**Background**

Builders of model gliders fit servos inside wings that have become too thin for ordinary ones. We sell glider fittings by catalogue to club builders and small wing shops, and want to add a thin coreless RC servo of the 8 mm class. We are a small precision-machining shop and expect to make 5,000 a year.

**Goals**

- Swing the output 60 degrees each way, at 750 degrees a second without load.
- Give 0.58 N m for moments, and 0.15 N m for as long as the flight asks. The latter holds 1.5 kg on a 10 mm horn.
- Weigh less than 15 g with the lead.
- Cost no more than €45 to make, with no more than €10,000 spent on dedicated tooling before the first batch.

**Constraints**

- The servo lies on its broad side in existing wing pockets with 8.2 mm of free depth.
- Seen from above, everything but the lead stays within 33 by 33 mm, horn screw included.
- Two 1.7 mm screws hold it, 27 mm apart and square to the broad side.
- Customers use their own horns. These have a 15-tooth, 3.9 mm serration and an M2 screw.
- Supply and command come from the receiver through a three-way servo plug of 2.54 mm pitch, at up to 8.4 V. The torque and speed apply at that voltage.
- The lead gets tugged when it is drawn through a wing. A tug must not reach the soldered joints.
- It works from -20 to 65 °C.
- Our finest gear hob is module 0.3, and our smallest tap is M1.4.

# The design

**What the wing asks of the output**

A stall torque of 0.58 N m on a 10 mm horn is a pushrod force of 58 N with the horn square to the rod, and 58 / cos 60° = 116 N at the end of travel. The lasting 0.15 N m gives about a quarter of that. The speed of 750 degrees a second is 125 rpm. All of it has to pass through a body 8.0 mm thick, which leaves 0.2 mm in the pocket.

**A motor as thick as the case**

A coreless motor 8.0 mm across and 16.2 mm long gives 5.0 mN m at stall and 31,500 rpm at 8.4 V. A 7 mm motor would leave room for closed walls. At the same speed its torque falls roughly with the cube of the diameter, to 5.0 × (7/8)³ = 3.35 mN m. With 65% of that reaching the output, 0.58 N m takes a ratio of 266, and 31,500 / 266 = 118 rpm is too slow. So the 8 mm motor stays, and the case is open over it in windows 2.9 mm wide, front and back. At their edges the wall is 0.24 mm.

The motor could stand under the output. Then the length is 16.05 mm from horn screw to potentiometer, 1.1 for a pinion, 16.2 for the motor and 1.0 for the end wall, or 34.35 mm against the 33 allowed. Side by side, with the shafts 12.9 mm apart, the room under the output takes the electronics.

**A ratio of 213 inside 7 mm**

The cover's cavity is 7.1 mm wide, so at module 0.3 a wheel has about 21 teeth. Four meshes of 7:21 and one of 8:21 give 3⁴ × 2.625 = 212.6:1. One mesh fewer gives 70.9:1 and would need 0.58 / (70.9 × 0.65) = 12.6 mN m from the motor. One more would cut the speed to about 300 degrees a second.

The controller reads the motor's current across a shunt on the board and holds its mean to 1.78 A, which spares the teeth. Of the 8.4 / 4.1 = 2.05 A at stall that leaves 5.0 × 1.78 / 2.05 = 4.3 mN m. The speed stays whole, so the output turns at 31,500 / 212.6 = 148 rpm, or 889 degrees a second. Stall torque needs 0.58 / 212.6 = 2.73 mN m before losses, hence an efficiency of at least 0.63. I count on 0.65, with grease on all teeth, bores and washers; so thin a margin has to be measured.

**Five meshes on two pins**

The compound gears alternate on two 1 mm dowel pins, so the wheels overlap in layers. Tooth forces grow toward the output, and the faces with them: 0.5 mm for the first three wheels, 1.35 for the fourth and 2.35 for the output gear. At stall, with friction counted, the last three meshes carry about 61, 63 and 86 N per mm of face.

A hob cannot run out against a wheel, so each compound gear is a hobbed pinion pressed into a broached wheel. These gears are 16MnCr5, with a thin hard case on a tough core. The motor pinion is tempered 42CrMo4, soft enough for the knurled shaft to bite.

The pins are pressed into the gear cover, and their free ends slide into the deck of the middle case. Over the motor the deck is only 0.62 mm thick, so the first pin has about 0.3 mm of full seat. The pins are therefore pressed to a height set from the seam, in holes deeper than they need.

**The output shaft and its bearings**

Gear, shaft and horn serration are one piece of 16MnCr5. The upper bearing is 4 × 7 × 2 mm: it passes over the 3.9 mm serration, and its seat leaves 0.5 mm of cover wall. The lower one is 2 × 6 × 2.5 mm, with its middle 7.8 mm away.

At stall the teeth push with 0.58 N m / 2.855 mm = 203 N. The upper bearing takes 203 × 5.475 / 7.8 = 143 N of that, and up to 116 × 11.1 / 7.8 = 165 N from the horn. The sum of 308 N is nearly three times its static rating of some 110 N. A larger bearing does not fit. The lower one sees up to 110 N, also over its rating.

**Three case parts from bar**

The case splits into gear cover, middle case and bottom cover. Die casting is the usual way to make such parts, but three dies at a rough €8,000 each come to €24,000 against the €10,000 allowed, and the seats would still need machining. So all three are milled from 6061-T6 and anodised. In the gear cover and the middle case, the bearing seat and pin holes are cut in one set-up.

The case parts weigh an estimated 4.4 g. In steel they would weigh 12.8 g, and the servo about 21 g.

Four M1.4 × 10 screws go in from the flange and end in the bottom cover, with 1.6 mm of thread engaged. They stand in the corners, where their heads clear the round-ended tower by 0.1 mm.

**Position, board and lead**

A hollow-shaft potentiometer sits under the lower bearing, turned by a flat on the shaft. Its pins are soldered into a four-layer board of 11.4 × 6.5 × 0.8 mm. The ribbon and two motor wires reach the board from below; the wires climb through a channel beside the motor.

The ribbon is bonded into a rubber grommet, and the grommet to the case, so a tug is meant to end there. Two ledges 0.08 mm under the board back it up.

A stalled motor turns 1.78² × 4.1 = 13 W into heat at 20 °C, and 8.4² / (4.1 × 1.18) = 15 W at 65 °C. When the wiper has stood still for 1 s under drive, the controller drops to 1.6 V, which is 1.6² / 4.1 = 0.62 W. It returns to full drive when the wiper moves. A new command brings full drive for 0.1 s, at most once a second, so a jammed motor takes about 0.1 × 15 + 0.9 × 0.6 = 2 W however often the stick moves.

Two teeth run on below the output gear and meet posts on the middle case at about 76 degrees.

**Building it up in the cover**

The gear cover stands seam upward. In go the pins, upper bearing, output gear, washers and compound gears, fourth to first, greased on the way. Then come the other two washers and the shim, and the middle case with its bearing. The motor is bonded in with its front kept dry, because the first pin's hole opens onto it. Potentiometer, lead, board and bottom cover follow, then the case screws, the grommet and the horn screw.

For service, the four screws release all three case parts. With the bottom cover held to the middle case, the gears can be reached with the soldering untouched.

**Against the brief**

The model that follows doesn't yet have the higher ratio with its lower limit on current, the needle bearings, the wider faces, the thicker second pin and the steel stops asked for below; all must be in it before release.

- Travel of 60 degrees each way: met; the stops are at about 76.
- Speed: 889 degrees a second by calculation, before drag in the gears. The margin allows (1 - 750 / 889) × 5.0 = 0.78 mN m of drag at the motor, and a higher ratio will take part of it, so this is to be tested.
- 0.58 N m for moments: missed. At 20 °C the motor gives it at an efficiency of 0.63. At 65 °C the winding's resistance is 18% higher, and a limit on voltage, at 7.3 V, would leave 4.3 / 1.18 × 212.6 × 0.65 = 504 mN m. The limit on current lets the warm motor have all 8.4 V, which gives 5.0 / 1.18 × 212.6 × 0.65 = 586 mN m. Lead, shunt and warm magnet eat that margin, so the ratio must rise too, but stay below 31,500 / 125 = 252, which would leave no speed for drag. The limit on current must come down with it, as at 252 and 1.78 A the cool motor would put 4.3 × 252 × 0.65 = 704 mN m on the teeth. Both output bearings are over their static ratings, and flank pressure in the last mesh is √(86 × 113,000 / (π × 0.433)) = 2,700 MPa, and in the two meshes before it about 2,600, over handbook limits. The bearings need needles in place of balls, and the last three meshes wider faces, for which the outline leaves 33 - 29.9 = 3.1 mm; the teeth for the new ratio, sizes, end thrust and the second pin's bending are to be worked out. To be tested.
- 0.15 N m lasting: missed on the teeth. The upper bearing sees up to 308 × 0.15 / 0.58 = 80 N. Flank pressure is still about 1,400 MPa at the pitch point and an estimated 1,700 at the worst point, also over the limits; the wider faces must bring it down. The winding gives off about 0.8 W at 20 °C and 1.0 W at 65 °C. After 1 s without movement the controller drops to 1.6 V, which holds 1.6 × 4.3 / 7.3 × 212.6 / 1.18 = 170 mN m at 65 °C. With 1 V it would hold only 4.3 / 7.3 × 212.6 = 125 mN m even at 20 °C, and friction in the gears would have to hold the rest. A new command brings full drive for 0.1 s, and for longer once the wiper moves, as 1.6 V moves only 170 × 0.65 = 110 mN m and the wing's surface would stay where it is. Wear, heat and holding are to be tested.
- Mass: to be weighed; the budget is 12.5 g.
- Pocket: met, 8.0 mm thick and 30.0 by 29.9 mm from above.
- Horn and plug: serration, thread and plug are as asked. The serration stands 3.0 mm above the cover, so a horn with a deeper socket would rub on it; customers' horns are to be tested.
- Wing screws: the 2.0 mm holes stand 27.0 mm apart as asked. Usual heads are some 3 mm across, and a whole fillet beside the flange would touch any over 2.5 mm, so it is spot-faced to 3.4 mm round each hole, on both sides. Their seating is to be tested.
- Tug on the lead, and -20 to 65 °C: to be tested.
- €45 and the tooling limit: not costed in full; milling the case avoids the three dies. Machine time, bought parts, broaches and fixtures are to be added up before release.
- Hob and tap: module 0.3 and M1.4 keep to the shop's limits. The teeth have a pressure angle of 25 degrees, though; whether the shop's hob cuts that is still to be asked, and a new one would count as tooling.

Weak spots, of which the rims, the second pin and the stop posts stay open:

- The output rocks by an estimated 0.9 degrees with the motor held.
- The 7-tooth pinions have a rim of only 0.32 mm. The stress at their tooth roots is to be worked out with the new faces.
- A bare second pin with the last mesh's 203 N at one point would see about 2,000 MPa in bending. The stiff pinion on it moves the load toward the supports, but wider faces lengthen the span. The pin must be thicker, sized together with its pinion, and then needs a test.
- The stop posts offer about 0.4 mm² of contact. Driven into them at stall, the output would dent them, so they need steel inserts.
- The windows and seams are not sealed.

design.py (build123d, millimetres) builds the pieces and their assembly, and ends with product, the parts list, where each made piece names the folder of its shop programs. Its other words: bodies: what moves as one, the first standing still; joins: how the copies of a body hold; joints: a tree, each at 0 in the pose drawn; couples: gears, screws, belts and cables; cables: drawn only; order: each copy with the way it comes from, and how far; show: about six seconds of the product at work; stands: false if it is held, hung or bolted down; mounted: what a wall, door or bench holds; yearly: how many are made in a year; spec: the ratings, loads, sizes and flows of such a product; drives: what moves each axis; tools: tool points with their payload; tolerances: datums, sizes and fits that matter, by piece. Part 1 of 2:

FILE: design.py
"""Ultra-thin coreless digital servo, 8 mm class.

Each piece is built with its length along X and the shafts along Z; heights count from the seam under the gear cover."""
import math

from build123d import *


# Case
LENGTH, THICK, CORNER_R = 23.5, 8.0, 1.0
COVER_TOP, FLANGE_TOP = 7.0, 1.7
SEAM, STEP, UNDERSIDE, BOSS_END = -6.7, -8.7, -12.5, -19.3
BOSS_X, BOSS_LENGTH = -6.15, 10.5
EDGE_BREAK, SEAM_BREAK = 0.2, 0.1
LUG_SPAN, LUG_PITCH, LUG_WIDTH, LUG_THICK, LUG_R, LUG_HOLE = 30.0, 27.0, 4.4, 1.0, 1.5, 2.0
LUG_FLANGE_R, LUG_TOWER_R = 0.6, 1.1
LUG_SPOT_D, LUG_SPOT_DEPTH = 3.4, 0.02  # clears the flange's fillet for screw heads of 3 mm, and just skims the lug
WINDOW_WIDTH, WINDOW_TOP, WINDOW_END = 2.9, -1.3, -18.3
WINDOW_DEPTH, WINDOW_R = 1.1, 0.8  # of its end in the deck; the back has the same window

SCREW_D, SCREW_PITCH, SCREW_LENGTH, SCREW_HEAD_D, SCREW_HEAD_H = 1.4, 0.3, 10.0, 2.0, 0.5
SCREW_X, SCREW_Y, SCREW_HOLE = 10.65, 2.9, 1.5
SCREW_TAPPED, SCREW_DRILLED, SCREW_TAP_DRILL = 2.1, 2.6, 1.1

# Gear train: four meshes of 7:21 and one of 8:21 give 212.6:1
MODULE = 0.3
PRESSURE_ANGLE, SHIFT, FINAL_SHIFT = 25, 0.5, 0.54  # pinions are shifted out and wheels in, the output gear not at all; no tooth is undercut
BACKLASH = 0.008  # off each gear's teeth; with the play on the pins, the output rocks by 0.9 degrees
PINION_TEETH, WHEEL_TEETH, FINAL_TEETH, OUTPUT_TEETH = 7, 21, 8, 21
PINION_D, WHEEL_D, FINAL_D, OUTPUT_D = 2.88, 6.64, 3.22, 6.92  # over the tips, which are topped
STAGE_RATIO, FINAL_RATIO = WHEEL_TEETH / PINION_TEETH, OUTPUT_TEETH / FINAL_TEETH
STAGE_CENTRES, FINAL_CENTRES = MODULE * (PINION_TEETH + WHEEL_TEETH) / 2, 4.5
OUTPUT_X = (2 * STAGE_CENTRES + FINAL_CENTRES) / 2
MOTOR_X = -OUTPUT_X
PIN_A_X, PIN_B_X = MOTOR_X + STAGE_CENTRES, OUTPUT_X - FINAL_CENTRES

# The stack: gears 1 and 3 run on pin A, gears 2 and 4 on pin B, between thrust washers
WHEEL_FACE, FINAL_WHEEL_FACE, OUTPUT_FACE = 0.5, 1.35, 2.35
WHEEL_GAP, END_PLAY = 0.15, 0.03  # the play is at each of a pin's three running faces
WASHER_BORE, WASHER_D, WASHER_THICK = 1.05, 1.6, 0.1  # inside the pinions' roots, so that no tooth rubs
GEAR_1_Z = -1.25
GEAR_2_Z, GEAR_3_Z, GEAR_4_Z = (GEAR_1_Z + k * (WHEEL_FACE + WHEEL_GAP) for k in (1, 2, 3))
OUTPUT_Z = GEAR_4_Z + FINAL_WHEEL_FACE + WHEEL_GAP
FLOOR_A, FLOOR_B = (z - END_PLAY - WASHER_THICK for z in (GEAR_1_Z, GEAR_2_Z))
GEAR_CEILING, FINAL_CEILING = OUTPUT_Z + WASHER_THICK, OUTPUT_Z + OUTPUT_FACE + WHEEL_GAP
SHORT_PINION = GEAR_3_Z - GEAR_1_Z - END_PLAY
LONG_PINION = GEAR_CEILING - WASHER_THICK - GEAR_3_Z - END_PLAY
FINAL_PINION = FINAL_CEILING - WASHER_THICK - GEAR_4_Z - END_PLAY
MOTOR_PINION, MOTOR_PINION_Z = 1.1, -1.3
MOTOR_PINION_D, MOTOR_BACKLASH = 2.84, 0.04  # cut thinner than the others: the knurl swells it, and under load pin A leans toward it
WHEEL_CORE, WHEEL_BORE, FINAL_WHEEL_CORE, FINAL_WHEEL_BORE = 1.8, 2.2, 2.1, 2.5
KEYWAY, FINAL_KEYWAY, STUB_PRESS = 0.59, 0.61, 0.015  # a pinion's topped teeth are tight in its wheel on tips and flanks
SMALL_CHAMFER = 0.1

# Gear pins: ISO 8734 1 m6 x 8, pressed into the gear cover; their free ends slide into the deck
PIN_D, PIN_OVER, PIN_LENGTH, PIN_HOLE_TOP = 1.0, 0.005, 8.0, 6.4
PIN_A_END, PIN_B_END = -1.9, -1.8  # set within 0.02 by a ram that stops on the seam; the holes take up the standard's 0.25 in length
PIN_DECK_HOLE, PIN_DECK_END = 1.02, -2.1
PINION_BORE = 1.015  # broached; the press into the wheel closes it, so it is sized last: lapped to its gauge at the bench, hardened and in its wheel

# Bearings as bore, outside and width: 674ZZ above the output gear, the largest that the cover takes, and MR62ZZ below it
UPPER_BEARING, UPPER_BEARING_Z = (4.0, 7.0, 2.0), FINAL_CEILING
LOWER_BEARING, LOWER_BEARING_Z = (2.0, 6.0, 2.5), -3.35
UPPER_SEAT_END, LOWER_SEAT_TOP = UPPER_BEARING_Z + UPPER_BEARING[2], LOWER_BEARING_Z + LOWER_BEARING[2]
SEAT_PRESS, SPLINE_HOLE, STEM_HOLE, LOWER_WAY_D = 0.01, 5.2, 5.2, 6.1
UNDERCUT_D, UNDERCUT = 7.05, 0.5
UPPER_SEAT_D, LOWER_SEAT_D = UPPER_BEARING[1] - SEAT_PRESS, LOWER_BEARING[1] - SEAT_PRESS
SHIM_BORE, SHIM_D, SHIM_THICK, OUTPUT_FLOAT = 2.02, 3.0, 0.1, 0.05  # the shim is picked from 0.05, 0.1 and 0.15 to leave this float

# Output shaft: the 15-tooth 3.9 mm vee serration of micro servo horns (15T), with an M2 thread
SPLINE_TEETH, SPLINE_D, SPLINE_ROOT_D, SPLINE_VEE, SPLINE_TOP, SPLINE_CHAMFER = 15, 3.9, 3.42, 120, 10.0, 0.15
RELIEF_D, RELIEF_CIRCLE = 0.4, 3.8  # a round relief in place of each vee's sharp root
HORN_SCREW_D, HORN_SCREW_PITCH, HORN_SCREW_LENGTH, HORN_HEAD_D, HORN_HEAD_H = 2.0, 0.4, 4.0, 3.5, 0.6
HORN_TAPPED, HORN_DRILLED, HORN_TAP_DRILL = 4.6, 5.3, 1.6
COLLAR_D, COLLAR_TOP = 4.7, UPPER_BEARING_Z - OUTPUT_FLOAT
STEM_D, STEM_SHOULDER, STEM_END = 2.2, LOWER_SEAT_TOP + SHIM_THICK, -5.3
FLAT_TOP, FLAT_AT = -3.5, 0.7  # the flat turns the potentiometer
TRAVEL, HORN_ARM = 60, 10.0
TAB_ANGLE, TAB_BOTTOM, TAB_FILLET = 2 * 360 / OUTPUT_TEETH, 0.95, 1.5  # two teeth run on under the gear, and meet the case at 76 degrees

# Rooms in the case
CAVITY_WIDTH, CAVITY_CHAMFER, SPIGOT_D, SPIGOT_TOP, SPIGOT_CHAMFER = 7.1, 0.15, 7.06, 2.0, 0.3
POST_LENGTH, POST_R, SPIGOT_LOW = 2.6, 0.4, TAB_BOTTOM - WHEEL_GAP
FINAL_ROOM_D = 3.6
HOLLOW_D, HOLLOW_TOP = 6.4, 6.3  # lightens the cover above the motor
RECESS_D = 6.78
ROOM_FROM, ROOM_TO, ROOM_WIDTH, ROOM_R, ROOM_MOTOR_END_R = -1.9, 9.9, 6.9, 2.0, 1.6
ROOM_CEILING, ROOM_FLOOR, ROOM_LEDGE_R = -3.65, -11.8, 3.2
WELL_WIDTH, WELL_R = 6.0, 1.6  # narrower than the board, whose long edges lie over the two ledges
TONGUE_END, TONGUE_WIDTH, TONGUE_HIGH, TONGUE_R, TONGUE_PLAY, NOTCH_DEPTH = 11.15, 3.1, 0.8, 0.8, 0.03, 1.0
CHANNEL_X, CHANNEL_D, WELL_X = -3.1, 3.2, -1.6  # the motor's wires climb here

# Motor: 8 mm coreless
MOTOR_D, MOTOR_FRONT, CAN_LENGTH, CAP_LENGTH, MOTOR_BORE = 8.0, -2.0, 15.6, 0.6, 8.06
PILOT_D, PILOT_HIGH, MOTOR_SHAFT_D, MOTOR_KNURL_D = 4.0, 0.6, 1.0, 1.08
CAN_WALL, MAGNET_D, MAGNET_LENGTH, COIL_D, COIL_WALL, COMMUTATOR_D = 0.8, 4.0, 11.5, 6.1, 0.9, 1.8  # the can is the magnet's yoke
ANVIL_HOLE = 1.2  # in the end cap: an anvil backs the shaft while the pinion is pressed on
MOTOR_WIRE_X, MOTOR_WIRE_Y, MOTOR_WIRE_D = -2.15, 0.55, 0.5

# Potentiometer and board
POT_SIDE, POT_HIGH, POT_ROTOR_D, POT_GRIP = 6.6, 1.8, 3.0, 0.02  # the shaft centres it, and its rotor grips the flat without play
POT_PIN_D, POT_PIN_HOLE, POT_PIN_PITCH, POT_PIN_Y, POT_PIN_LENGTH = 0.4, 0.5, 1.25, 2.4, 2.5
BOARD_THICK, BOARD_GAP, BOARD_PLAY, LEAD_HOLE, WIRE_HOLE, MOTOR_PAD_X = 0.8, 0.2, 0.08, 0.55, 0.5, -0.85
BOARD_Z = SEAM - BOARD_THICK
LEDGE_TOP = BOARD_Z - BOARD_PLAY

# Lead and grommet
LEAD_X, LEAD_D = 8.55, 1.0
NOSE, NOSE_HIGH, NOSE_R = (2.8, 4.8), 0.8, 0.5
NECK, NECK_R, BARB, BARB_HIGH = (2.0, 4.0), 0.8, 0.3, 0.6
RIBBON_SLOT = (2.8, 0.8)  # squeezes the ribbon by 20%, and is bonded to it to take its pull
PLUG_LENGTH, PLUG_WIDTH, PLUG_THICK, PLUG_PITCH, PLUG_KEY = 14.0, 7.9, 2.6, 2.54, 0.6  # JR servo plug
PLUG_AT, PLUG_TURN = (60.0, -1.0), 25

SCREW_PLACES = [(i * SCREW_X, j * SCREW_Y) for i in (-1, 1) for j in (-1, 1)]
PIN_PLACES, PIN_ENDS = [(PIN_A_X, 0), (PIN_B_X, 0)], [(PIN_A_X, PIN_A_END), (PIN_B_X, PIN_B_END)]
PIN_FLOORS, PIN_CEILINGS = [(PIN_A_X, FLOOR_A), (PIN_B_X, FLOOR_B)], [(PIN_A_X, GEAR_CEILING), (PIN_B_X, FINAL_CEILING)]
POT_PIN_PLACES = [(k * POT_PIN_PITCH, POT_PIN_Y) for k in (-1, 0, 1)]
LEAD_PLACES = [(LEAD_X, k * LEAD_D) for k in (-1, 0, 1)]  # signal, plus, minus
MOTOR_PAD_PLACES = [(MOTOR_PAD_X, k * MOTOR_WIRE_Y) for k in (-1, 1)]
UP = (Align.CENTER, Align.CENTER, Align.MIN)
DOWN = (Align.CENTER, Align.CENTER, Align.MAX)


def level(z):
    return Plane.XY.offset(z)


def tooth_gaps(teeth, shift, tip_d, backlash=BACKLASH):
    """All the gaps of a spur gear as its hob generates them, the first one on +X."""
    pitch_r, slope, nose = MODULE * teeth / 2, math.radians(PRESSURE_ANGLE), 0.25 * MODULE
    root_r, rim_r = pitch_r + (shift - 1.25) * MODULE, tip_d / 2 + 0.03
    land = math.pi * MODULE / 4 + backlash / 2 - 1.25 * MODULE * math.tan(slope) - nose * math.tan(math.pi / 4 - slope / 2)
    turns = [(math.pi / 2 - slope) * k / 12 for k in range(13)]
    rack = [(land + nose * math.sin(t), root_r + nose * (1 - math.cos(t))) for t in turns]
    rack += [(rack[-1][0] + k / 200 * math.tan(slope), rack[-1][1] + k / 200) for k in range(1, 160)]
    flank = []
    for share in (0, 0.04, 0.14, 0.28, 0.42, 0.56, 0.7, 0.85, 1):
        r = root_r + share * (rim_r - root_r)
        half = max(abs(math.acos(h / r) - math.sqrt(r * r - h * h) / pitch_r) + u / pitch_r for u, h in rack if h <= r)
        flank.append((r * math.cos(half), r * math.sin(half)))
    other = [(x, -y) for x, y in flank]
    with BuildSketch(mode=Mode.PRIVATE) as gap:
        with BuildLine():
            Spline(*flank)
            Spline(*other)
            ThreePointArc(flank[0], (root_r, 0), other[0])
            ThreePointArc(flank[-1], (rim_r, 0), other[-1])
        make_face()
    with BuildSketch(mode=Mode.PRIVATE) as gaps:
        with PolarLocations(0, teeth):
            add(gap.sketch)
    return gaps.sketch


def lugged_outline(tower, fillets=True):
    """The flange, or the tower above it, with the two lugs and the fillets at their roots."""
    with BuildSketch(mode=Mode.PRIVATE) as outline:
        if tower:
            SlotCenterToCenter(2 * OUTPUT_X, THICK)
        else:
            RectangleRounded(LENGTH, THICK, CORNER_R)
        Rectangle(LUG_SPAN, LUG_THICK)
        roots = [v for v in outline.vertices() if abs(abs(v.Y) - LUG_THICK / 2) < 0.01 and abs(v.X) < LUG_PITCH / 2]
        if fillets:
            fillet(roots, LUG_TOWER_R if tower else LUG_FLANGE_R)
    return outline.sketch


def crest():
    """How far out the serration's flanks would meet, and the radius that rounds them off at the spline's diameter."""
    half_vee, half_tooth = math.radians(SPLINE_VEE / 2), math.radians(SPLINE_VEE / 2 - 180 / SPLINE_TEETH)
    point_r = SPLINE_ROOT_D / 2 * math.sin(half_vee) / math.sin(half_tooth)
    return point_r, (point_r - SPLINE_D / 2) / (1 / math.sin(half_tooth) - 1)


def serration():
    """The horn spline's section: straight flanks and rounded crests."""
    point_r, crest_r = crest()
    corners = [Vector(point_r if k % 2 else SPLINE_ROOT_D / 2, 0).rotate(Axis.Z, k * 180 / SPLINE_TEETH) for k in range(2 * SPLINE_TEETH)]
    with BuildSketch(mode=Mode.PRIVATE) as section:
        Polygon(*corners, align=None)
        fillet([v for v in section.vertices() if math.hypot(v.X, v.Y) > SPLINE_D / 2], crest_r)
    return section.sketch


def room_outline(motor_end_r, inset=0.0):
    """The room for the electronics, or the board that lies inset in it."""
    with BuildSketch(mode=Mode.PRIVATE) as outline:
        with Locations(((ROOM_FROM + ROOM_TO) / 2, 0)):
            Rectangle(ROOM_TO - ROOM_FROM - 2 * inset, ROOM_WIDTH - 2 * inset)
        fillet(outline.vertices().group_by(Axis.X)[-1], ROOM_R - inset)
        fillet(outline.vertices().group_by(Axis.X)[0], motor_end_r - inset)
    return outline.sketch


def tongue_outline(play=0.0):
    """The tongue that locates the bottom cover, or with play its notch; it reaches into the room."""
    with BuildSketch(mode=Mode.PRIVATE) as outline:
        with Locations((TONGUE_END + play, 0)):
            RectangleRounded(TONGUE_WIDTH, TONGUE_WIDTH + 2 * play, TONGUE_R + play, align=(Align.MAX, Align.CENTER))
    return outline.sketch


def make_gear_cover():
    with BuildPart() as cover:
        # Flange and lugs
        extrude(lugged_outline(tower=False), FLANGE_TOP)
        extrude(lugged_outline(tower=True), LUG_WIDTH)
        tips = cover.edges().filter_by(Axis.Y).filter_by(lambda e: abs(e.center().X) > LUG_SPAN / 2 - 0.01)
        fillet(tips, LUG_R)
        with BuildSketch(Plane.XZ):
            with Locations((-LUG_PITCH / 2, LUG_WIDTH / 2), (LUG_PITCH / 2, LUG_WIDTH / 2)):
                Circle(LUG_HOLE / 2)
        extrude(amount=THICK, both=True, mode=Mode.SUBTRACT)
        # Spot-faces for the wing screws' heads, on both sides, as the servo may lie on either
        for side in (-1, 1):
            with BuildSketch(Plane.XZ.offset(side * (LUG_THICK / 2 - LUG_SPOT_DEPTH))):
                with Locations((-LUG_PITCH / 2, LUG_WIDTH / 2), (LUG_PITCH / 2, LUG_WIDTH / 2)):
                    Circle(LUG_SPOT_D / 2)
            extrude(amount=side * THICK / 2, mode=Mode.SUBTRACT)
        # Tower, round about the motor's and the output's axis
        with BuildSketch():
            SlotCenterToCenter(2 * OUTPUT_X, THICK)
        extrude(amount=COVER_TOP)
        chamfer(cover.edges().group_by(Axis.Z)[-1], EDGE_BREAK)
        # Rooms for the wheels, the output gear and the final pinion
        with BuildSketch():
            SlotCenterToCenter(2 * OUTPUT_X, CAVITY_WIDTH)
        extrude(amount=GEAR_CEILING, mode=Mode.SUBTRACT)
        chamfer(cover.faces().sort_by(Axis.Z)[0].inner_wires()[0].edges(), CAVITY_CHAMFER)
        with BuildSketch():
            with Locations((OUTPUT_X, 0)):
                Circle(CAVITY_WIDTH / 2)
            with Locations((PIN_B_X, 0)):
                Circle(FINAL_ROOM_D / 2)
        extrude(amount=FINAL_CEILING, mode=Mode.SUBTRACT)
        with Locations((MOTOR_X, 0)):
            Cylinder(HOLLOW_D / 2, HOLLOW_TOP, align=UP, mode=Mode.SUBTRACT)
        # Seat of the upper bearing, with a lip on its outer ring and an undercut for the reamer
        with Locations((OUTPUT_X, 0)):
            Cylinder(UPPER_SEAT_D / 2, UPPER_SEAT_END, align=UP, mode=Mode.SUBTRACT)
            Cylinder(SPLINE_HOLE / 2, COVER_TOP, align=UP, mode=Mode.SUBTRACT)
        with Locations((OUTPUT_X, 0, UPPER_SEAT_END)):
            Cylinder(UNDERCUT_D / 2, UNDERCUT, align=DOWN, mode=Mode.SUBTRACT)
        # Holes for the gear pins and the case screws
        with Locations(*PIN_PLACES):
            Cylinder(PIN_D / 2, PIN_HOLE_TOP, align=UP, mode=Mode.SUBTRACT)
        with Locations(*[(x, 0, z) for x, z in PIN_CEILINGS]):
            Cone(PIN_D / 2 + SMALL_CHAMFER, PIN_D / 2, SMALL_CHAMFER, align=UP, mode=Mode.SUBTRACT)
        with Locations(*SCREW_PLACES):
            Cylinder(SCREW_HOLE / 2, FLANGE_TOP, align=UP, mode=Mode.SUBTRACT)
    return cover.part


def make_middle_case():
    with BuildPart() as case:
        with BuildSketch():
            RectangleRounded(LENGTH, THICK, CORNER_R)
        extrude(amount=SEAM)
        chamfer(case.edges().group_by(Axis.Z)[0], SEAM_BREAK)
        # Two spigots locate the gear cover
        with BuildSketch() as spigots:
            with Locations((OUTPUT_X, 0)):
                Circle(SPIGOT_D / 2)
                Rectangle(POST_LENGTH, SPIGOT_D, align=(Align.MAX, Align.CENTER))
            fillet(spigots.vertices().group_by(Axis.X)[0], POST_R)
            with Locations((MOTOR_X, 0)):
                Circle(SPIGOT_D / 2)
        extrude(amount=SPIGOT_TOP)
        chamfer(case.edges().group_by(Axis.Z)[-1], SPIGOT_CHAMFER)
        # The output's spigot is low where the tab swings; the two posts that stay stop it
        with Locations((OUTPUT_X, 0, SPIGOT_LOW)):
            Box(THICK, THICK, SPIGOT_TOP, align=(Align.MIN, Align.CENTER, Align.MIN), mode=Mode.SUBTRACT)
        # A recess round each pin, and the hole for its free end with a lead-in
        with Locations(*[(x, 0, z) for x, z in PIN_FLOORS]):
            Cylinder(RECESS_D / 2, COVER_TOP, align=UP, mode=Mode.SUBTRACT)
            Cone(PIN_DECK_HOLE / 2, PIN_DECK_HOLE / 2 + SMALL_CHAMFER, SMALL_CHAMFER, align=DOWN, mode=Mode.SUBTRACT)
        with Locations(*[(x, y, PIN_DECK_END) for x, y in PIN_PLACES]):
            Cylinder(PIN_DECK_HOLE / 2, COVER_TOP, align=UP, mode=Mode.SUBTRACT)
        # Seat of the lower bearing, with a lip under its outer ring and a wider way in
        with Locations((OUTPUT_X, 0, LOWER_BEARING_Z)):
            Cylinder(LOWER_SEAT_D / 2, COVER_TOP, align=UP, mode=Mode.SUBTRACT)
            Cylinder(STEM_HOLE / 2, COVER_TOP, mode=Mode.SUBTRACT)
        with Locations((OUTPUT_X, 0, LOWER_SEAT_TOP)):
            Cylinder(LOWER_WAY_D / 2, COVER_TOP, align=UP, mode=Mode.SUBTRACT)
        # Motor bore and pilot hole
        with Locations((MOTOR_X, 0, MOTOR_FRONT)):
            Cylinder(MOTOR_BORE / 2, -SEAM, align=DOWN, mode=Mode.SUBTRACT)
            Cylinder(PILOT_D / 2, COVER_TOP, align=UP, mode=Mode.SUBTRACT)
        # Windows: the motor is as thick as the case
        with BuildSketch(level(WINDOW_TOP)):
            with Locations((MOTOR_X, -THICK / 2), (MOTOR_X, THICK / 2)):
                RectangleRounded(WINDOW_WIDTH, 2 * WINDOW_DEPTH, WINDOW_R)
        extrude(amount=SEAM, mode=Mode.SUBTRACT)
        # Room for the potentiometer; the board's corners bear beside its round end
        with BuildSketch(level(ROOM_CEILING)):
            add(room_outline(ROOM_LEDGE_R))
        extrude(amount=SEAM, mode=Mode.SUBTRACT)
        with BuildSketch(level(SEAM)):
            add(tongue_outline(TONGUE_PLAY))
        extrude(amount=NOTCH_DEPTH, mode=Mode.SUBTRACT)
        with Locations(*SCREW_PLACES):
            Cylinder(SCREW_HOLE / 2, -SEAM, align=DOWN, mode=Mode.SUBTRACT)
    return case.part


def make_bottom_cover():
    with BuildPart() as cover:
        # Tray, stepped back beside the motor
        with BuildSketch(level(SEAM)):
            RectangleRounded(LENGTH, THICK, CORNER_R)
        extrude(amount=UNDERSIDE - SEAM)
        with Locations((BOSS_X, 0, STEP)):
            Box(LENGTH, THICK, THICK, align=(Align.MAX, Align.CENTER, Align.MAX), mode=Mode.SUBTRACT)
        # Boss round the motor
        with BuildSketch(level(SEAM)):
            with Locations((BOSS_X, 0)):
                SlotOverall(BOSS_LENGTH, THICK)
        extrude(amount=BOSS_END - SEAM)
        chamfer(cover.edges().group_by(Axis.Z)[0], EDGE_BREAK)
        chamfer(cover.edges().group_by(Axis.Z)[-1], SEAM_BREAK)
        # Locating tongue and the board's room
        with BuildSketch(level(SEAM)):
            add(tongue_outline())
        extrude(amount=TONGUE_HIGH)
        chamfer(cover.edges().group_by(Axis.Z)[-1], EDGE_BREAK)
        with BuildSketch(level(LEDGE_TOP)):
            add(room_outline(ROOM_MOTOR_END_R))
        extrude(amount=-LEDGE_TOP, mode=Mode.SUBTRACT)
        # Well for the lead and the motor's wires; the ledges beside it back the board against a pull
        with BuildSketch(level(ROOM_FLOOR)):
            with Locations(((ROOM_FROM + ROOM_TO) / 2, 0)):
                RectangleRounded(ROOM_TO - ROOM_FROM, WELL_WIDTH, WELL_R)
            with Locations((WELL_X, 0)):
                Circle(CHANNEL_D / 2)
        extrude(amount=-ROOM_FLOOR, mode=Mode.SUBTRACT)
        # Motor bore with its windows and the channel for the wires
        with BuildSketch(level(WINDOW_END)):
            with Locations((MOTOR_X, 0)):
                Circle(MOTOR_BORE / 2)
                Rectangle(WINDOW_WIDTH, 2 * THICK)
            with Locations((CHANNEL_X, 0)):
                Circle(CHANNEL_D / 2)
        extrude(amount=-WINDOW_END, mode=Mode.SUBTRACT)
        # Hole for the grommet
        with BuildSketch(level(UNDERSIDE)):
            with Locations((LEAD_X, 0)):
                RectangleRounded(*NECK, NECK_R)
        extrude(amount=ROOM_FLOOR - UNDERSIDE, mode=Mode.SUBTRACT)
        # Threads of the case screws
        with Locations(*[(x, y, SEAM) for x, y in SCREW_PLACES]):
            Cylinder(SCREW_D / 2, SCREW_TAPPED, align=DOWN, mode=Mode.SUBTRACT)
            Cylinder(SCREW_TAP_DRILL / 2, SCREW_DRILLED, align=DOWN, mode=Mode.SUBTRACT)
    return cover.part


def hub_spline(teeth, core_d, outer_d, keyway):
    """A wheel's bore, with a keyway for each tooth of its pinion."""
    with BuildSketch(mode=Mode.PRIVATE) as bore:
        with PolarLocations(0, teeth, start_angle=180 / teeth):
            Rectangle(outer_d, keyway, align=(Align.MIN, Align.CENTER))
        Circle(outer_d / 2, mode=Mode.INTERSECT)
        Circle(core_d / 2)
    return bore.sketch


def wheel(face, pinion_teeth, core_d, bore, keyway):
    with BuildPart() as gear:
        Cylinder(WHEEL_D / 2, face, align=UP)
        extrude(hub_spline(pinion_teeth, core_d, bore, keyway), face, mode=Mode.SUBTRACT)
        extrude(tooth_gaps(WHEEL_TEETH, -SHIFT, WHEEL_D), face, mode=Mode.SUBTRACT)
    return gear.part


def pinion(teeth, shift, tip_d, length, wheel_bore, wheel_face):
    """Its lower end is turned down to a toothed stub, which is pressed into the wheel up to the shoulder."""
    with BuildPart() as gear:
        Cylinder((wheel_bore + STUB_PRESS) / 2, wheel_face, align=UP)
        chamfer(gear.edges().group_by(Axis.Z)[0], SMALL_CHAMFER)
        with BuildSketch(level(wheel_face)):
            Circle(tip_d / 2)
        extrude(amount=length - wheel_face)
        Cylinder(PINION_BORE / 2, length, align=UP, mode=Mode.SUBTRACT)
        extrude(tooth_gaps(teeth, shift, tip_d), length, mode=Mode.SUBTRACT)
    return gear.part


def make_reduction_wheel():
    return wheel(WHEEL_FACE, PINION_TEETH, WHEEL_CORE, WHEEL_BORE, KEYWAY)


def make_final_wheel():
    return wheel(FINAL_WHEEL_FACE, FINAL_TEETH, FINAL_WHEEL_CORE, FINAL_WHEEL_BORE, FINAL_KEYWAY)


def make_short_pinion():
    return pinion(PINION_TEETH, SHIFT, PINION_D, SHORT_PINION, WHEEL_BORE, WHEEL_FACE)


def make_long_pinion():
    return pinion(PINION_TEETH, SHIFT, PINION_D, LONG_PINION, WHEEL_BORE, WHEEL_FACE)


def make_final_pinion():
    return pinion(FINAL_TEETH, FINAL_SHIFT, FINAL_D, FINAL_PINION, FINAL_WHEEL_BORE, FINAL_WHEEL_FACE)


def make_motor_pinion():
    with BuildPart() as gear:
        Cylinder(MOTOR_PINION_D / 2, MOTOR_PINION, align=UP)
        with Locations((0, 0, MOTOR_PINION)):
            CounterSinkHole(MOTOR_SHAFT_D / 2, MOTOR_SHAFT_D / 2 + SMALL_CHAMFER, counter_sink_angle=90)
        extrude(tooth_gaps(PINION_TEETH, SHIFT, MOTOR_PINION_D, MOTOR_BACKLASH), MOTOR_PINION, mode=Mode.SUBTRACT)
    return gear.part


def make_output_gear():
    lower_r, upper_r, gear_top = LOWER_BEARING[0] / 2, UPPER_BEARING[0] / 2, OUTPUT_Z + OUTPUT_FACE
    nose = upper_r - SPLINE_D / 2 + SPLINE_CHAMFER
    with BuildPart() as gear:
        # From below: journal, stem, gear, collar, journal, spline
        with BuildSketch(Plane.XZ):
            Polygon((0, STEM_END), (lower_r - SPLINE_CHAMFER, STEM_END), (lower_r, STEM_END + SPLINE_CHAMFER),
                    (lower_r, STEM_SHOULDER), (STEM_D / 2, STEM_SHOULDER), (STEM_D / 2, TAB_BOTTOM),
                    (OUTPUT_D / 2, TAB_BOTTOM), (OUTPUT_D / 2, gear_top), (COLLAR_D / 2, gear_top), (COLLAR_D / 2, COLLAR_TOP),
                    (upper_r, COLLAR_TOP), (upper_r, SPLINE_TOP - nose), (upper_r - nose, SPLINE_TOP), (0, SPLINE_TOP), align=None)
        revolve(axis=Axis.Z)
        # Under the gear only the stop tab stays; the teeth run on through it
        with BuildSketch(level(TAB_BOTTOM)) as waste:
            spread = OUTPUT_D * math.tan(math.radians(TAB_ANGLE / 2))
            Circle(THICK / 2)
            Polygon((0, 0), (OUTPUT_D, -spread), (OUTPUT_D, spread), align=None, mode=Mode.SUBTRACT)
            Circle(STEM_D / 2, mode=Mode.SUBTRACT)
            fillet([v for v in waste.vertices() if 0 < v.X < STEM_D / 2], TAB_FILLET)
        extrude(amount=OUTPUT_Z - TAB_BOTTOM, mode=Mode.SUBTRACT)
        with BuildSketch(level(TAB_BOTTOM)):
            add(tooth_gaps(OUTPUT_TEETH, 0, OUTPUT_D))
        extrude(amount=gear_top - TAB_BOTTOM, mode=Mode.SUBTRACT)
        # Serration for the horn
        with BuildSketch(level(COVER_TOP)):
            Circle(COLLAR_D / 2)
            add(serration(), mode=Mode.SUBTRACT)
            with PolarLocations(RELIEF_CIRCLE / 2, SPLINE_TEETH):
                Circle(RELIEF_D / 2)
        extrude(amount=SPLINE_TOP - COVER_TOP, mode=Mode.SUBTRACT)
        # Thread of the horn screw
        with Locations((0, 0, SPLINE_TOP)):
            Cylinder(HORN_SCREW_D / 2, HORN_TAPPED, align=DOWN, mode=Mode.SUBTRACT)
            Cylinder(HORN_TAP_DRILL / 2, HORN_DRILLED, align=DOWN, mode=Mode.SUBTRACT)
        # Flat for the potentiometer, with a lead-in
        with BuildSketch(Plane.XZ):
            Polygon((FLAT_AT - SPLINE_CHAMFER, STEM_END), (STEM_D, STEM_END), (STEM_D, FLAT_TOP), (FLAT_AT, FLAT_TOP),
                    (FLAT_AT, STEM_END + SPLINE_CHAMFER), align=None)
        extrude(amount=STEM_D, both=True, mode=Mode.SUBTRACT)
    return gear.part


def make_control_board():
    with BuildPart() as board:
        with BuildSketch():
            add(room_outline(ROOM_MOTOR_END_R, BOARD_GAP))
            with Locations(*[(OUTPUT_X + x, y) for x, y in POT_PIN_PLACES]):
                Circle(POT_PIN_HOLE / 2, mode=Mode.SUBTRACT)
            with Locations(*LEAD_PLACES):
                Circle(LEAD_HOLE / 2, mode=Mode.SUBTRACT)
            with Locations(*MOTOR_PAD_PLACES):
                Circle(WIRE_HOLE / 2, mode=Mode.SUBTRACT)
        extrude(amount=BOARD_THICK)
    return board.part


def make_grommet():
    wall = ROOM_FLOOR - UNDERSIDE
    with BuildPart() as grommet:
        with BuildSketch():
            RectangleRounded(*NOSE, NOSE_R)
        extrude(amount=-NOSE_HIGH)
        fillet(grommet.edges().group_by(Axis.Z)[0], EDGE_BREAK)
        # Neck, and the barb that snaps in behind the wall
        with BuildSketch():
            RectangleRounded(*NECK, NECK_R)
        extrude(amount=wall)
        with BuildSketch(level(wall)):
            RectangleRounded(NECK[0] + 2 * BARB, NECK[1] + 2 * BARB, NECK_R + BARB)
        extrude(amount=BARB_HIGH)
        chamfer(grommet.edges().group_by(Axis.Z)[-1], BARB)
        # Slot for the ribbon
        with BuildSketch():
            SlotOverall(*RIBBON_SLOT, rotation=90)
        extrude(amount=THICK, both=True, mode=Mode.SUBTRACT)
    return grommet.part


def make_motor_stator():
    """Steel can with its pilot, and the tubular magnet round the sleeve bearings; the front face is at z = 0."""
    with BuildPart() as stator:
        Cylinder(MOTOR_D / 2, CAN_LENGTH, align=DOWN)
        fillet(stator.edges().group_by(Axis.Z)[-1], EDGE_BREAK)
        Cylinder(PILOT_D / 2, PILOT_HIGH, align=UP)
        chamfer(stator.edges().group_by(Axis.Z)[-1], SMALL_CHAMFER)
        with Locations((0, 0, -CAN_WALL)):
            Cylinder(MOTOR_D / 2 - CAN_WALL, CAN_LENGTH, align=DOWN, mode=Mode.SUBTRACT)
            Cylinder(MAGNET_D / 2, MAGNET_LENGTH, align=DOWN)
        Cylinder(MOTOR_SHAFT_D / 2 + 0.02, 2 * CAN_LENGTH, mode=Mode.SUBTRACT)
    return stator.part


def make_motor_rotor():
    """Coil cup, commutator, and the shaft with its knurled end; its rear end runs on into the end cap."""
    cup_floor = -CAN_WALL - MAGNET_LENGTH - 0.1
    with BuildPart() as rotor:
        with Locations((0, 0, cup_floor - 1)):
            Cylinder(COIL_D / 2, MAGNET_LENGTH + 0.5, align=UP)
            Cylinder(COMMUTATOR_D / 2, CAN_LENGTH + cup_floor - 1.1, align=DOWN)
        with Locations((0, 0, cup_floor)):
            Cylinder(COIL_D / 2 - COIL_WALL, MAGNET_LENGTH, align=UP, mode=Mode.SUBTRACT)
            Cylinder(MOTOR_SHAFT_D / 2, MOTOR_PINION_Z - MOTOR_FRONT - cup_floor, align=UP)
            Cylinder(MOTOR_SHAFT_D / 2, CAN_LENGTH + CAP_LENGTH / 2 + cup_floor, align=DOWN)
        with Locations((0, 0, MOTOR_PINION_Z - MOTOR_FRONT)):
            Cylinder(MOTOR_KNURL_D / 2, MOTOR_PINION, align=UP)
        chamfer(rotor.edges().group_by(Axis.Z)[-1], SMALL_CHAMFER)
    return rotor.part


def make_motor_end_cap():
    """It carries the two brushes and their solder tags."""
    with BuildPart() as cap:
        Cylinder(MOTOR_D / 2, CAP_LENGTH, align=DOWN)
        Cylinder(ANVIL_HOLE / 2, CAP_LENGTH, align=DOWN, mode=Mode.SUBTRACT)
        Cylinder(MOTOR_D / 2 - CAN_WALL, 1.5, align=UP)
        Cylinder(MAGNET_D / 2, 1.5, align=UP, mode=Mode.SUBTRACT)
        with Locations((0, COMMUTATOR_D / 2 + 0.12, 0.9), (0, -COMMUTATOR_D / 2 - 0.12, 0.9)):
            Box(MAGNET_D, 0.2, 0.8)
        with Locations(*[(MOTOR_WIRE_X - MOTOR_X, y, -CAP_LENGTH / 2) for _, y in MOTOR_PAD_PLACES]):
            Box(1.5, MOTOR_WIRE_D, 0.2, align=(Align.MAX, Align.CENTER, Align.MAX))
    return cap.part


def bearing_ring(bore, outside, width, outer):
    """A ring of a shielded ball bearing; the outer one is one solid with its balls and shields"""
    section = (outside - bore) / 2
    land = section / 4
    with BuildPart() as ring:
        Cylinder(outside / 2 if outer else bore / 2 + land, width, align=UP)
        Cylinder(outside / 2 - land if outer else bore / 2, width, align=UP, mode=Mode.SUBTRACT)
        chamfer(ring.edges().filter_by(GeomType.CIRCLE).group_by(SortBy.RADIUS)[-1 if outer else 0], 0.08)
        if outer:
            with BuildSketch(level(0.1)):
                Circle(outside / 2 - land)
                Circle(bore / 2 + land + 0.03, mode=Mode.SUBTRACT)
            extrude(amount=width - 0.2)
    return ring.part


def make_upper_bearing_outer_ring():
    return bearing_ring(*UPPER_BEARING, outer=True)


def make_upper_bearing_inner_ring():
    return bearing_ring(*UPPER_BEARING, outer=False)


def make_lower_bearing_outer_ring():
    return bearing_ring(*LOWER_BEARING, outer=True)


def make_lower_bearing_inner_ring():
    return bearing_ring(*LOWER_BEARING, outer=False)


def make_potentiometer():
    with BuildPart() as pot:
        with BuildSketch():
            RectangleRounded(POT_SIDE, POT_SIDE, ROOM_R)
            Circle(POT_ROTOR_D / 2 + 0.03, mode=Mode.SUBTRACT)
        extrude(amount=-POT_HIGH)
        with Locations(*[(x, y, -POT_HIGH) for x, y in POT_PIN_PLACES]):
            Cylinder(POT_PIN_D / 2, POT_PIN_LENGTH, align=DOWN)
    return pot.part


def make_potentiometer_rotor():
    with BuildPart() as rotor:
        with BuildSketch():
            Circle(POT_ROTOR_D / 2)
            Circle(LOWER_BEARING[0] / 2 + 0.01, mode=Mode.SUBTRACT)
            with Locations((FLAT_AT - POT_GRIP, 0)):
                Rectangle(0.4, 1.6, align=(Align.MIN, Align.CENTER))
        extrude(amount=-POT_HIGH)
        chamfer(rotor.faces().sort_by(Axis.Z)[-1].inner_wires()[0].edges(), SPLINE_CHAMFER)
    return rotor.part


def make_gear_pin():
    with BuildPart() as pin:
        Cylinder((PIN_D + PIN_OVER) / 2, PIN_LENGTH, align=DOWN)
        chamfer(pin.edges().filter_by(GeomType.CIRCLE), SMALL_CHAMFER)
    return pin.part


def washer(bore, outside, thick):
    with BuildPart() as ring:
        Cylinder(outside / 2, thick, align=UP)
        Cylinder(bore / 2, thick, align=UP, mode=Mode.SUBTRACT)
    return ring.part


def make_thrust_washer():
    return washer(WASHER_BORE, WASHER_D, WASHER_THICK)


def make_output_shim():
    return washer(SHIM_BORE, SHIM_D, SHIM_THICK)


def cross_screw(d, length, head_d, head_h):
    with BuildPart() as screw:
        Cylinder(head_d / 2, head_h, align=UP)
        fillet(screw.edges().group_by(Axis.Z)[-1], 0.6 * head_h)
        Cylinder(d / 2, length, align=DOWN)
        chamfer(screw.edges().group_by(Axis.Z)[0], d / 10)
        with BuildSketch(level(head_h)):
            Rectangle(0.6 * head_d, d / 5)
            Rectangle(d / 5, 0.6 * head_d)
        extrude(amount=-0.8 * head_h, mode=Mode.SUBTRACT)
    return screw.part


def make_case_screw():
    return cross_screw(SCREW_D, SCREW_LENGTH, SCREW_HEAD_D, SCREW_HEAD_H)


def make_horn_screw():
    return cross_screw(HORN_SCREW_D, HORN_SCREW_LENGTH, HORN_HEAD_D, HORN_HEAD_H)


def make_plug():
    """The wires enter at x = 0; two bevelled edges key it."""
    with BuildPart() as plug:
        Box(PLUG_LENGTH, PLUG_WIDTH, PLUG_THICK, align=(Align.MIN, Align.CENTER, Align.MIN))
        chamfer(plug.edges().filter_by(Axis.X).group_by(Axis.Z)[0], PLUG_KEY)
        with Locations(*[(0, k * PLUG_PITCH, PLUG_THICK / 2) for k in (-1, 0, 1)]):
            Box(4, 1.7, 1.7, mode=Mode.SUBTRACT)
            with Locations((PLUG_LENGTH, 0, 0)):
                Box(12, 0.9, 0.9, mode=Mode.SUBTRACT)
            with Locations((PLUG_LENGTH / 2, 0, PLUG_THICK / 2)):
                Box(4, 1.5, 0.8, mode=Mode.SUBTRACT)
    return plug.part


LYING = Location((0, 0, THICK / 2), (-90, 0, 0))
PLUG_PLACE = Location((*PLUG_AT, 0), (0, 0, PLUG_TURN))
SHAFTS = [0, 1, 0]


def place(x=0.0, z=0.0, y=0.0):
    """A place in the case, as the servo lies."""
    return LYING * Location((x, y, z))


def point(x, z, y=0.0):
    return [x, z, THICK / 2 - y]

if __name__ == "__main__":
    reduction_wheel, short_pinion = make_reduction_wheel(), make_short_pinion()
    gear_pin, thrust_washer, case_screw = make_gear_pin(), make_thrust_washer(), make_case_screw()
    assembly = Compound(children=[
        place() * make_middle_case(),  # Middle case-1
        place() * make_gear_cover(),  # Gear cover-1
        place() * make_bottom_cover(),  # Bottom cover-1
        *[place(x, FLANGE_TOP, y) * case_screw for x, y in SCREW_PLACES],  # Case screw
        place(MOTOR_X, MOTOR_FRONT) * make_motor_stator(),  # Motor stator-1
        place(MOTOR_X, MOTOR_FRONT) * make_motor_rotor(),  # Motor rotor-1
        place(MOTOR_X, MOTOR_FRONT - CAN_LENGTH) * make_motor_end_cap(),  # Motor end cap-1
        place(MOTOR_X, MOTOR_PINION_Z) * make_motor_pinion(),  # Motor pinion-1
        *[place(x, z + PIN_LENGTH) * gear_pin for x, z in PIN_ENDS],  # Gear pin
        *[place(x, z - WASHER_THICK) * thrust_washer for x, z in PIN_CEILINGS],  # Thrust washer
        *[place(x, z) * thrust_washer for x, z in PIN_FLOORS],  # Thrust washer
        place(PIN_A_X, GEAR_1_Z) * reduction_wheel,  # Reduction wheel-1
        place(PIN_A_X, GEAR_1_Z) * short_pinion,  # Short pinion-1
        place(PIN_B_X, GEAR_2_Z) * reduction_wheel,  # Reduction wheel-2
        place(PIN_B_X, GEAR_2_Z) * short_pinion,  # Short pinion-2
        place(PIN_A_X, GEAR_3_Z) * reduction_wheel,  # Reduction wheel-3
        place(PIN_A_X, GEAR_3_Z) * make_long_pinion(),  # Long pinion-1
        place(PIN_B_X, GEAR_4_Z) * make_final_wheel(),  # Final wheel-1
        place(PIN_B_X, GEAR_4_Z) * make_final_pinion(),  # Final pinion-1
        place(OUTPUT_X) * make_output_gear(),  # Output gear-1
        place(OUTPUT_X, LOWER_SEAT_TOP) * make_output_shim(),  # Output shim-1
        place(OUTPUT_X, SPLINE_TOP) * make_horn_screw(),  # Horn screw-1
        place(OUTPUT_X, UPPER_BEARING_Z) * make_upper_bearing_outer_ring(),  # Upper bearing outer ring-1
        place(OUTPUT_X, UPPER_BEARING_Z) * make_upper_bearing_inner_ring(),  # Upper bearing inner ring-1
        place(OUTPUT_X, LOWER_BEARING_Z) * make_lower_bearing_outer_ring(),  # Lower bearing outer ring-1
        place(OUTPUT_X, LOWER_BEARING_Z) * make_lower_bearing_inner_ring(),  # Lower bearing inner ring-1
        place(OUTPUT_X, ROOM_CEILING) * make_potentiometer(),  # Potentiometer-1
        place(OUTPUT_X, ROOM_CEILING) * make_potentiometer_rotor(),  # Potentiometer rotor-1
        place(z=BOARD_Z) * make_control_board(),  # Control board-1
        place(LEAD_X, UNDERSIDE) * make_grommet(),  # Grommet-1
        PLUG_PLACE * make_plug(),  # Plug-1
    ])


def lead_core(k, finish):
    """One core of the ribbon, k = 1 uppermost: it leaves the case on edge, and turns flat toward the plug."""
    along = [math.cos(math.radians(PLUG_TURN)), math.sin(math.radians(PLUG_TURN)), 0]
    twist = PLUG_PLACE * Pos(-9, 1.1 * k * LEAD_D, PLUG_THICK / 2)
    socket = PLUG_PLACE * Pos(2, k * PLUG_PITCH, PLUG_THICK / 2)
    way = [(point(LEAD_X, BOARD_Z, -k * LEAD_D), [0, -1, 0]),
           (point(LEAD_X, UNDERSIDE, -k * LEAD_D), [0, -1, 0]),
           ([11.0, -14.7, 4.0 + k * LEAD_D], [1, 0, 0]),
           ([16.0, -13.6, 3.7 + k * LEAD_D], [1, 0.1, -0.1]),
           ([21.0, -13.1, 3.0 + k * LEAD_D], [1, 0.1, -0.1]),
           ([35.0, -10.7, 1.9 + k * LEAD_D], [1, 0.25, 0]),
           ([41.5, -8.7, 1.7 + k * LEAD_D], [1, 0.4, 0]),
           (list(twist.position), along),
           (list(socket.position), along)]
    return {"d": LEAD_D, "finish": finish, "through": [["case", *stop] for stop in way]}


def motor_wire(y, finish):
    way = [point(MOTOR_WIRE_X, MOTOR_FRONT - CAN_LENGTH - CAP_LENGTH / 2, y), point(MOTOR_WIRE_X, ROOM_FLOOR, y), point(MOTOR_PAD_X, BOARD_Z, y)]
    return {"d": MOTOR_WIRE_D, "finish": finish, "through": [["case", stop, SHAFTS] for stop in way]}


def hinge(name, body, x, z, **more):
    return {"name": name, "type": "hinge", "on": "case", "moves": body, "at": point(x, z), "axis": SHAFTS, **more}


def compound_gear(name, wheel_copy, pinion_copy):
    """The pinion is pressed into its wheel; then its bore is lapped to size, and the gear washed."""
    return {"group": name, "steps": [{"put": [wheel_copy]}, {"put": [pinion_copy], "from": ABOVE, "travel": 5}]}


def pinion_tolerances(length):
    """The running bore, gauged with the wheel on, and the length between the ground ends."""
    return {"datums": [[WASHER_D / 2 - 0.1, 0, 0]], "features": [
        {"at": [0, 0, length / 2], "d": PINION_BORE, "size": "JS6", "ra": 0.4}, {"at": [WASHER_D / 2 - 0.1, 0, length], "place": 0.005}]}


ABOVE, BELOW = [0, 1, 0], [0, -1, 0]
MOTOR = "coreless DC motor 8 x 16 mm, 8.4 V, 4.1 ohm, 31500 rpm, 5.0 mNm at stall, N42SH magnet, knurled shaft"
POT = "hollow-shaft potentiometer 6.6 mm, 5 kOhm, 210 degrees"
UPPER = "ball bearing 674ZZ 4 x 7 x 2"
LOWER = "ball bearing MR62ZZ 2 x 6 x 2.5"
CASE_ALLOY, GEAR_STEEL, MOTOR_PINION_STEEL = "aluminium 6061-T6", "case-hardening steel 16MnCr5", "alloy steel 42CrMo4"
GEAR = {"material": GEAR_STEEL, "finish": "steel"}
SHIM = {"material": "stainless spring steel 301", "finish": "stainless steel"}
GREASE = "40 mg of synthetic (PAO) lithium grease with PTFE, NLGI 1, -40 to 120 C, on pins, bores, washers and all teeth"

product = {
    "name": "Thin coreless digital RC servo",
    "yearly": 5000,
    "pieces": {
        "Gear cover": {"folder": "gear_cover", "material": CASE_ALLOY, "finish": "#e3d49c anodised aluminium"},
        "Middle case": {"folder": "middle_case", "material": CASE_ALLOY, "finish": "#2e3036 anodised aluminium"},
        "Bottom cover": {"folder": "bottom_cover", "material": CASE_ALLOY, "finish": "#2e3036 anodised aluminium"},
        "Motor pinion": {"folder": "motor_pinion", "material": MOTOR_PINION_STEEL, "finish": "steel"},
        "Reduction wheel": {"folder": "reduction_wheel", **GEAR},
        "Final wheel": {"folder": "final_wheel", **GEAR},
        "Short pinion": {"folder": "short_pinion", **GEAR},
        "Long pinion": {"folder": "long_pinion", **GEAR},
        "Final pinion": {"folder": "final_pinion", **GEAR},
        "Output gear": {"folder": "output_gear", "material": GEAR_STEEL, "finish": "nickel"},
        "Control board": {"folder": "control_board", "material": "FR4", "finish": "green plastic"},
        "Grommet": {"folder": "grommet", "material": "rubber NBR", "finish": "black rubber"},
        "Motor stator": {"bought": MOTOR, "material": "steel", "finish": "nickel", "grams": 3.3},
        "Motor rotor": {"bought": MOTOR, "material": "copper", "finish": "copper", "grams": 1.0},
        "Motor end cap": {"bought": MOTOR, "material": "PBT-GF30", "finish": "black plastic", "grams": 0.1},
        "Upper bearing outer ring": {"bought": UPPER, "material": "bearing steel 100Cr6", "finish": "steel", "grams": 0.2},
        "Upper bearing inner ring": {"bought": UPPER, "material": "bearing steel 100Cr6", "finish": "steel", "grams": 0.08},
        "Lower bearing outer ring": {"bought": LOWER, "material": "bearing steel 100Cr6", "finish": "steel", "grams": 0.24},
        "Lower bearing inner ring": {"bought": LOWER, "material": "bearing steel 100Cr6", "finish": "steel", "grams": 0.07},
        "Potentiometer": {"bought": POT, "material": "PBT-GF30", "finish": "black plastic", "grams": 0.2},
        "Potentiometer rotor": {"bought": POT, "material": "acetal (POM)", "finish": "white plastic", "grams": 0.02},
        "Gear pin": {"bought": "hardened and ground dowel pin 1 m6 x 8 (ISO 8734), 60 HRC", "material": "bearing steel 100Cr6", "finish": "steel", "grams": 0.05},
        "Thrust washer": {"bought": "hard shim washer 1.05 x 1.6 x 0.1", **SHIM},
        "Output shim": {"bought": "hard shim ring 2 x 3 x 0.1", **SHIM},
        "Case screw": {"bought": "cross-recessed pan head micro screw M1.4 x 10, thread lock", "material": "stainless steel 304", "finish": "stainless steel", "grams": 0.11,
                       "threads": [{"male": True, "d": SCREW_D, "pitch": SCREW_PITCH, "from": [0, 0, 0], "to": [0, 0, -SCREW_LENGTH]}]},
        "Horn screw": {"bought": "cross-recessed wafer head screw M2 x 4, thread lock", "material": "steel", "finish": "blackened steel", "grams": 0.11,
                       "threads": [{"male": True, "d": HORN_SCREW_D, "pitch": HORN_SCREW_PITCH, "from": [0, 0, 0], "to": [0, 0, -HORN_SCREW_LENGTH]}]},
        "Plug": {"bought": "JR servo plug, 3 ways at 2.54 mm, 3 A, ready crimped on its lead with tinned ends", "material": "PA6", "finish": "black plastic", "grams": 0.4},
    },
    "bodies": {
        "case": ["Middle case-1"],
        "output shaft": ["Output gear-1", "Output shim-1", "Horn screw-1", "Upper bearing inner ring-1", "Lower bearing inner ring-1", "Potentiometer rotor-1"],
        "fourth gear": ["Final wheel-1", "Final pinion-1"],
        "third gear": ["Reduction wheel-3", "Long pinion-1"],
        "second gear": ["Reduction wheel-2", "Short pinion-2"],
        "first gear": ["Reduction wheel-1", "Short pinion-1"],
        "rotor": ["Motor rotor-1", "Motor pinion-1"],
    },
    "joins": [
        ["Motor stator-1", "Middle case-1", "glue"],
        ["Motor pinion-1", "Motor rotor-1", "press"],
        ["Gear pin-1", "Gear cover-1", "press"],
        ["Gear pin-2", "Gear cover-1", "press"],
        ["Short pinion-1", "Reduction wheel-1", "press"],
        ["Short pinion-2", "Reduction wheel-2", "press"],
        ["Long pinion-1", "Reduction wheel-3", "press"],
        ["Final pinion-1", "Final wheel-1", "press"],
        ["Upper bearing outer ring-1", "Gear cover-1", "press"],
        ["Lower bearing outer ring-1", "Middle case-1", "press"],
        ["Upper bearing inner ring-1", "Output gear-1", "press"],  # a push fit on h5, so that the output gear draws out
        ["Lower bearing inner ring-1", "Output gear-1", "press"],  # a push fit on h5, so that the middle case lifts off
        ["Potentiometer-1", "Middle case-1", "glue"],
        ["Control board-1", "Potentiometer-1", "solder"],
        ["Grommet-1", "Bottom cover-1", "snap"],
    ],
    "joints": [
        hinge("output", "output shaft", OUTPUT_X, OUTPUT_Z, range=[-TRAVEL, TRAVEL]),
        hinge("gear 4", "fourth gear", PIN_B_X, GEAR_4_Z),
        hinge("gear 3", "third gear", PIN_A_X, GEAR_3_Z),
        hinge("gear 2", "second gear", PIN_B_X, GEAR_2_Z),
        hinge("gear 1", "first gear", PIN_A_X, GEAR_1_Z),
        hinge("motor", "rotor", MOTOR_X, MOTOR_FRONT),
    ],
    "couples": [
        {"follows": "gear 4", "drive": "output", "ratio": -FINAL_RATIO, "between": ["Final pinion-1", "Output gear-1"]},
        {"follows": "gear 3", "drive": "gear 4", "ratio": -STAGE_RATIO, "between": ["Long pinion-1", "Final wheel-1"]},
        {"follows": "gear 2", "drive": "gear 3", "ratio": -STAGE_RATIO, "between": ["Short pinion-2", "Reduction wheel-3"]},
        {"follows": "gear 1", "drive": "gear 2", "ratio": -STAGE_RATIO, "between": ["Short pinion-1", "Reduction wheel-2"]},
        {"follows": "motor", "drive": "gear 1", "ratio": -STAGE_RATIO, "between": ["Motor pinion-1", "Reduction wheel-1"]},
    ],
    "drives": [{"joint": "output", "by": ["Motor stator-1", "Motor rotor-1"], "rated": 0.15, "peak": 0.58, "speed": 750, "brake": False}],
    "tools": [{"on": "Output gear-1", "at": point(OUTPUT_X + HORN_ARM, SPLINE_TOP - 1), "payload_kg": 1.5}],
    # Supply: 3.5 to 8.4 V, pulses of 2 A at stall (2.4 A at -20 C), from the receiver by the red and brown cores (28 AWG) to J1; the yellow core brings the pulse.
    # Logic: 3.3 V, 10 mA, from the regulator U2 for the controller U1, the bridge's gates and the potentiometer.
    # Motor: from the MOSFET bridge Q1 to Q4 (3.6 A) by J2 and the red and black wires (30 AWG) in the channel of the boss.
    # Limit: the controller reads the motor's current across a shunt under the bridge, and shortens the duty above a mean of 1.78 A.
    # Stall: when the wiper has stood still for 1 s under drive, the controller cuts the mean voltage to 1.6 V until it moves again.
    # For this it reads the supply through the divider R9, R10.
    # A new command brings full drive for 0.1 s, at most once a second, and for longer only if the wiper moves.
    # Potentiometer: its three pins stand in the board, and its wiper goes to the controller's converter.
    # There is no brake and no stop button: without pulses the controller switches the bridge off.
    "cables": [
        lead_core(1, "#d9b21c plastic"),
        lead_core(0, "#b02a25 plastic"),
        lead_core(-1, "#4a2c22 plastic"),
        motor_wire(-MOTOR_WIRE_Y, "red plastic"),
        motor_wire(MOTOR_WIRE_Y, "black plastic"),
    ],
    # The servo is built up in its gear cover, which stands with the seam upward.
    "order": [
        {"put": ["Gear cover-1"]},
        {"put": ["Gear pin-1", "Gear pin-2"], "from": BELOW, "travel": 10},  # pressed to their height over the seam, not to the floors of their holes
        {"put": ["Upper bearing outer ring-1", "Upper bearing inner ring-1"], "from": BELOW, "travel": 10},
        {"put": ["Output gear-1"], "from": BELOW, "travel": 14},
        {"put": ["Thrust washer-1", "Thrust washer-2"], "from": BELOW, "travel": 12},  # from here each washer, bore and mesh is greased as it goes in
        compound_gear("gear 4", "Final wheel-1", "Final pinion-1"),
        {"put": ["@gear 4"], "from": BELOW, "travel": 12},
        compound_gear("gear 3", "Reduction wheel-3", "Long pinion-1"),
        {"put": ["@gear 3"], "from": BELOW, "travel": 10},
        compound_gear("gear 2", "Reduction wheel-2", "Short pinion-2"),
        {"put": ["@gear 2"], "from": BELOW, "travel": 10},
        compound_gear("gear 1", "Reduction wheel-1", "Short pinion-1"),
        {"put": ["@gear 1"], "from": BELOW, "travel": 10},
        {"put": ["Thrust washer-3", "Thrust washer-4", "Output shim-1"], "from": BELOW, "travel": 8},
        {"group": "deck", "steps": [{"put": ["Middle case-1"]}, {"put": ["Lower bearing outer ring-1", "Lower bearing inner ring-1"], "from": ABOVE, "travel": 8}]},
        {"put": ["@deck"], "from": BELOW, "travel": 10},  # the stem finds its bearing, then the spigots the cover, and last the pins their holes
        {"group": "motor", "steps": [{"put": ["Motor stator-1", "Motor rotor-1", "Motor end cap-1"]}, {"put": ["Motor pinion-1"], "from": ABOVE, "travel": 4}]},  # the shaft stands on an anvil
        {"put": ["@motor"], "from": BELOW, "travel": 10},  # epoxy paste on the can's sides only, from 2 behind its dry face, which pin A's hole opens onto
        {"put": ["Potentiometer-1", "Potentiometer rotor-1"], "from": BELOW, "travel": 18},  # onto the flat, in sight; the shaft centres it while the glue sets
        {"put": ["Plug-1"], "from": [0, 0, 1], "travel": 10},  # its lead's tinned ends go from outside through the loose grommet and the bottom cover
        {"put": ["Control board-1"], "from": BELOW, "travel": 14},  # lead and motor wires are soldered through it, under a bead of adhesive
        {"put": ["Bottom cover-1"], "from": BELOW, "travel": 15},  # it slides freely up the lead
        {"put": [f"Case screw-{k}" for k in (1, 2, 3, 4)], "from": ABOVE, "travel": 18},
        {"put": ["Grommet-1"], "from": BELOW, "travel": 10},  # snapped in, and bonded to the ribbon and the cover with cyanoacrylate
        {"put": ["Horn screw-1"], "from": ABOVE, "travel": 7},
    ],
    "show": [
        {"move": {"output": TRAVEL}, "seconds": 1.2},
        {"move": {"output": -TRAVEL}, "seconds": 2.0},
        {"move": {"output": TRAVEL / 2}, "seconds": 1.6},
        {"move": {"output": 0}, "seconds": 1.2},
    ],
    "stands": False,
    "mounted": ["Gear cover-1"],  # screwed into a wing by its lugs
    "spec": {"grams": 12.5, "volts": 8.4, "celsius": [-20, 65], "mates": [["Gear cover-1", f"holes {LUG_PITCH:g}"]],
             "loads": [{"joint": "output", "newton_metres": 0.58}], "lubricant": GREASE},
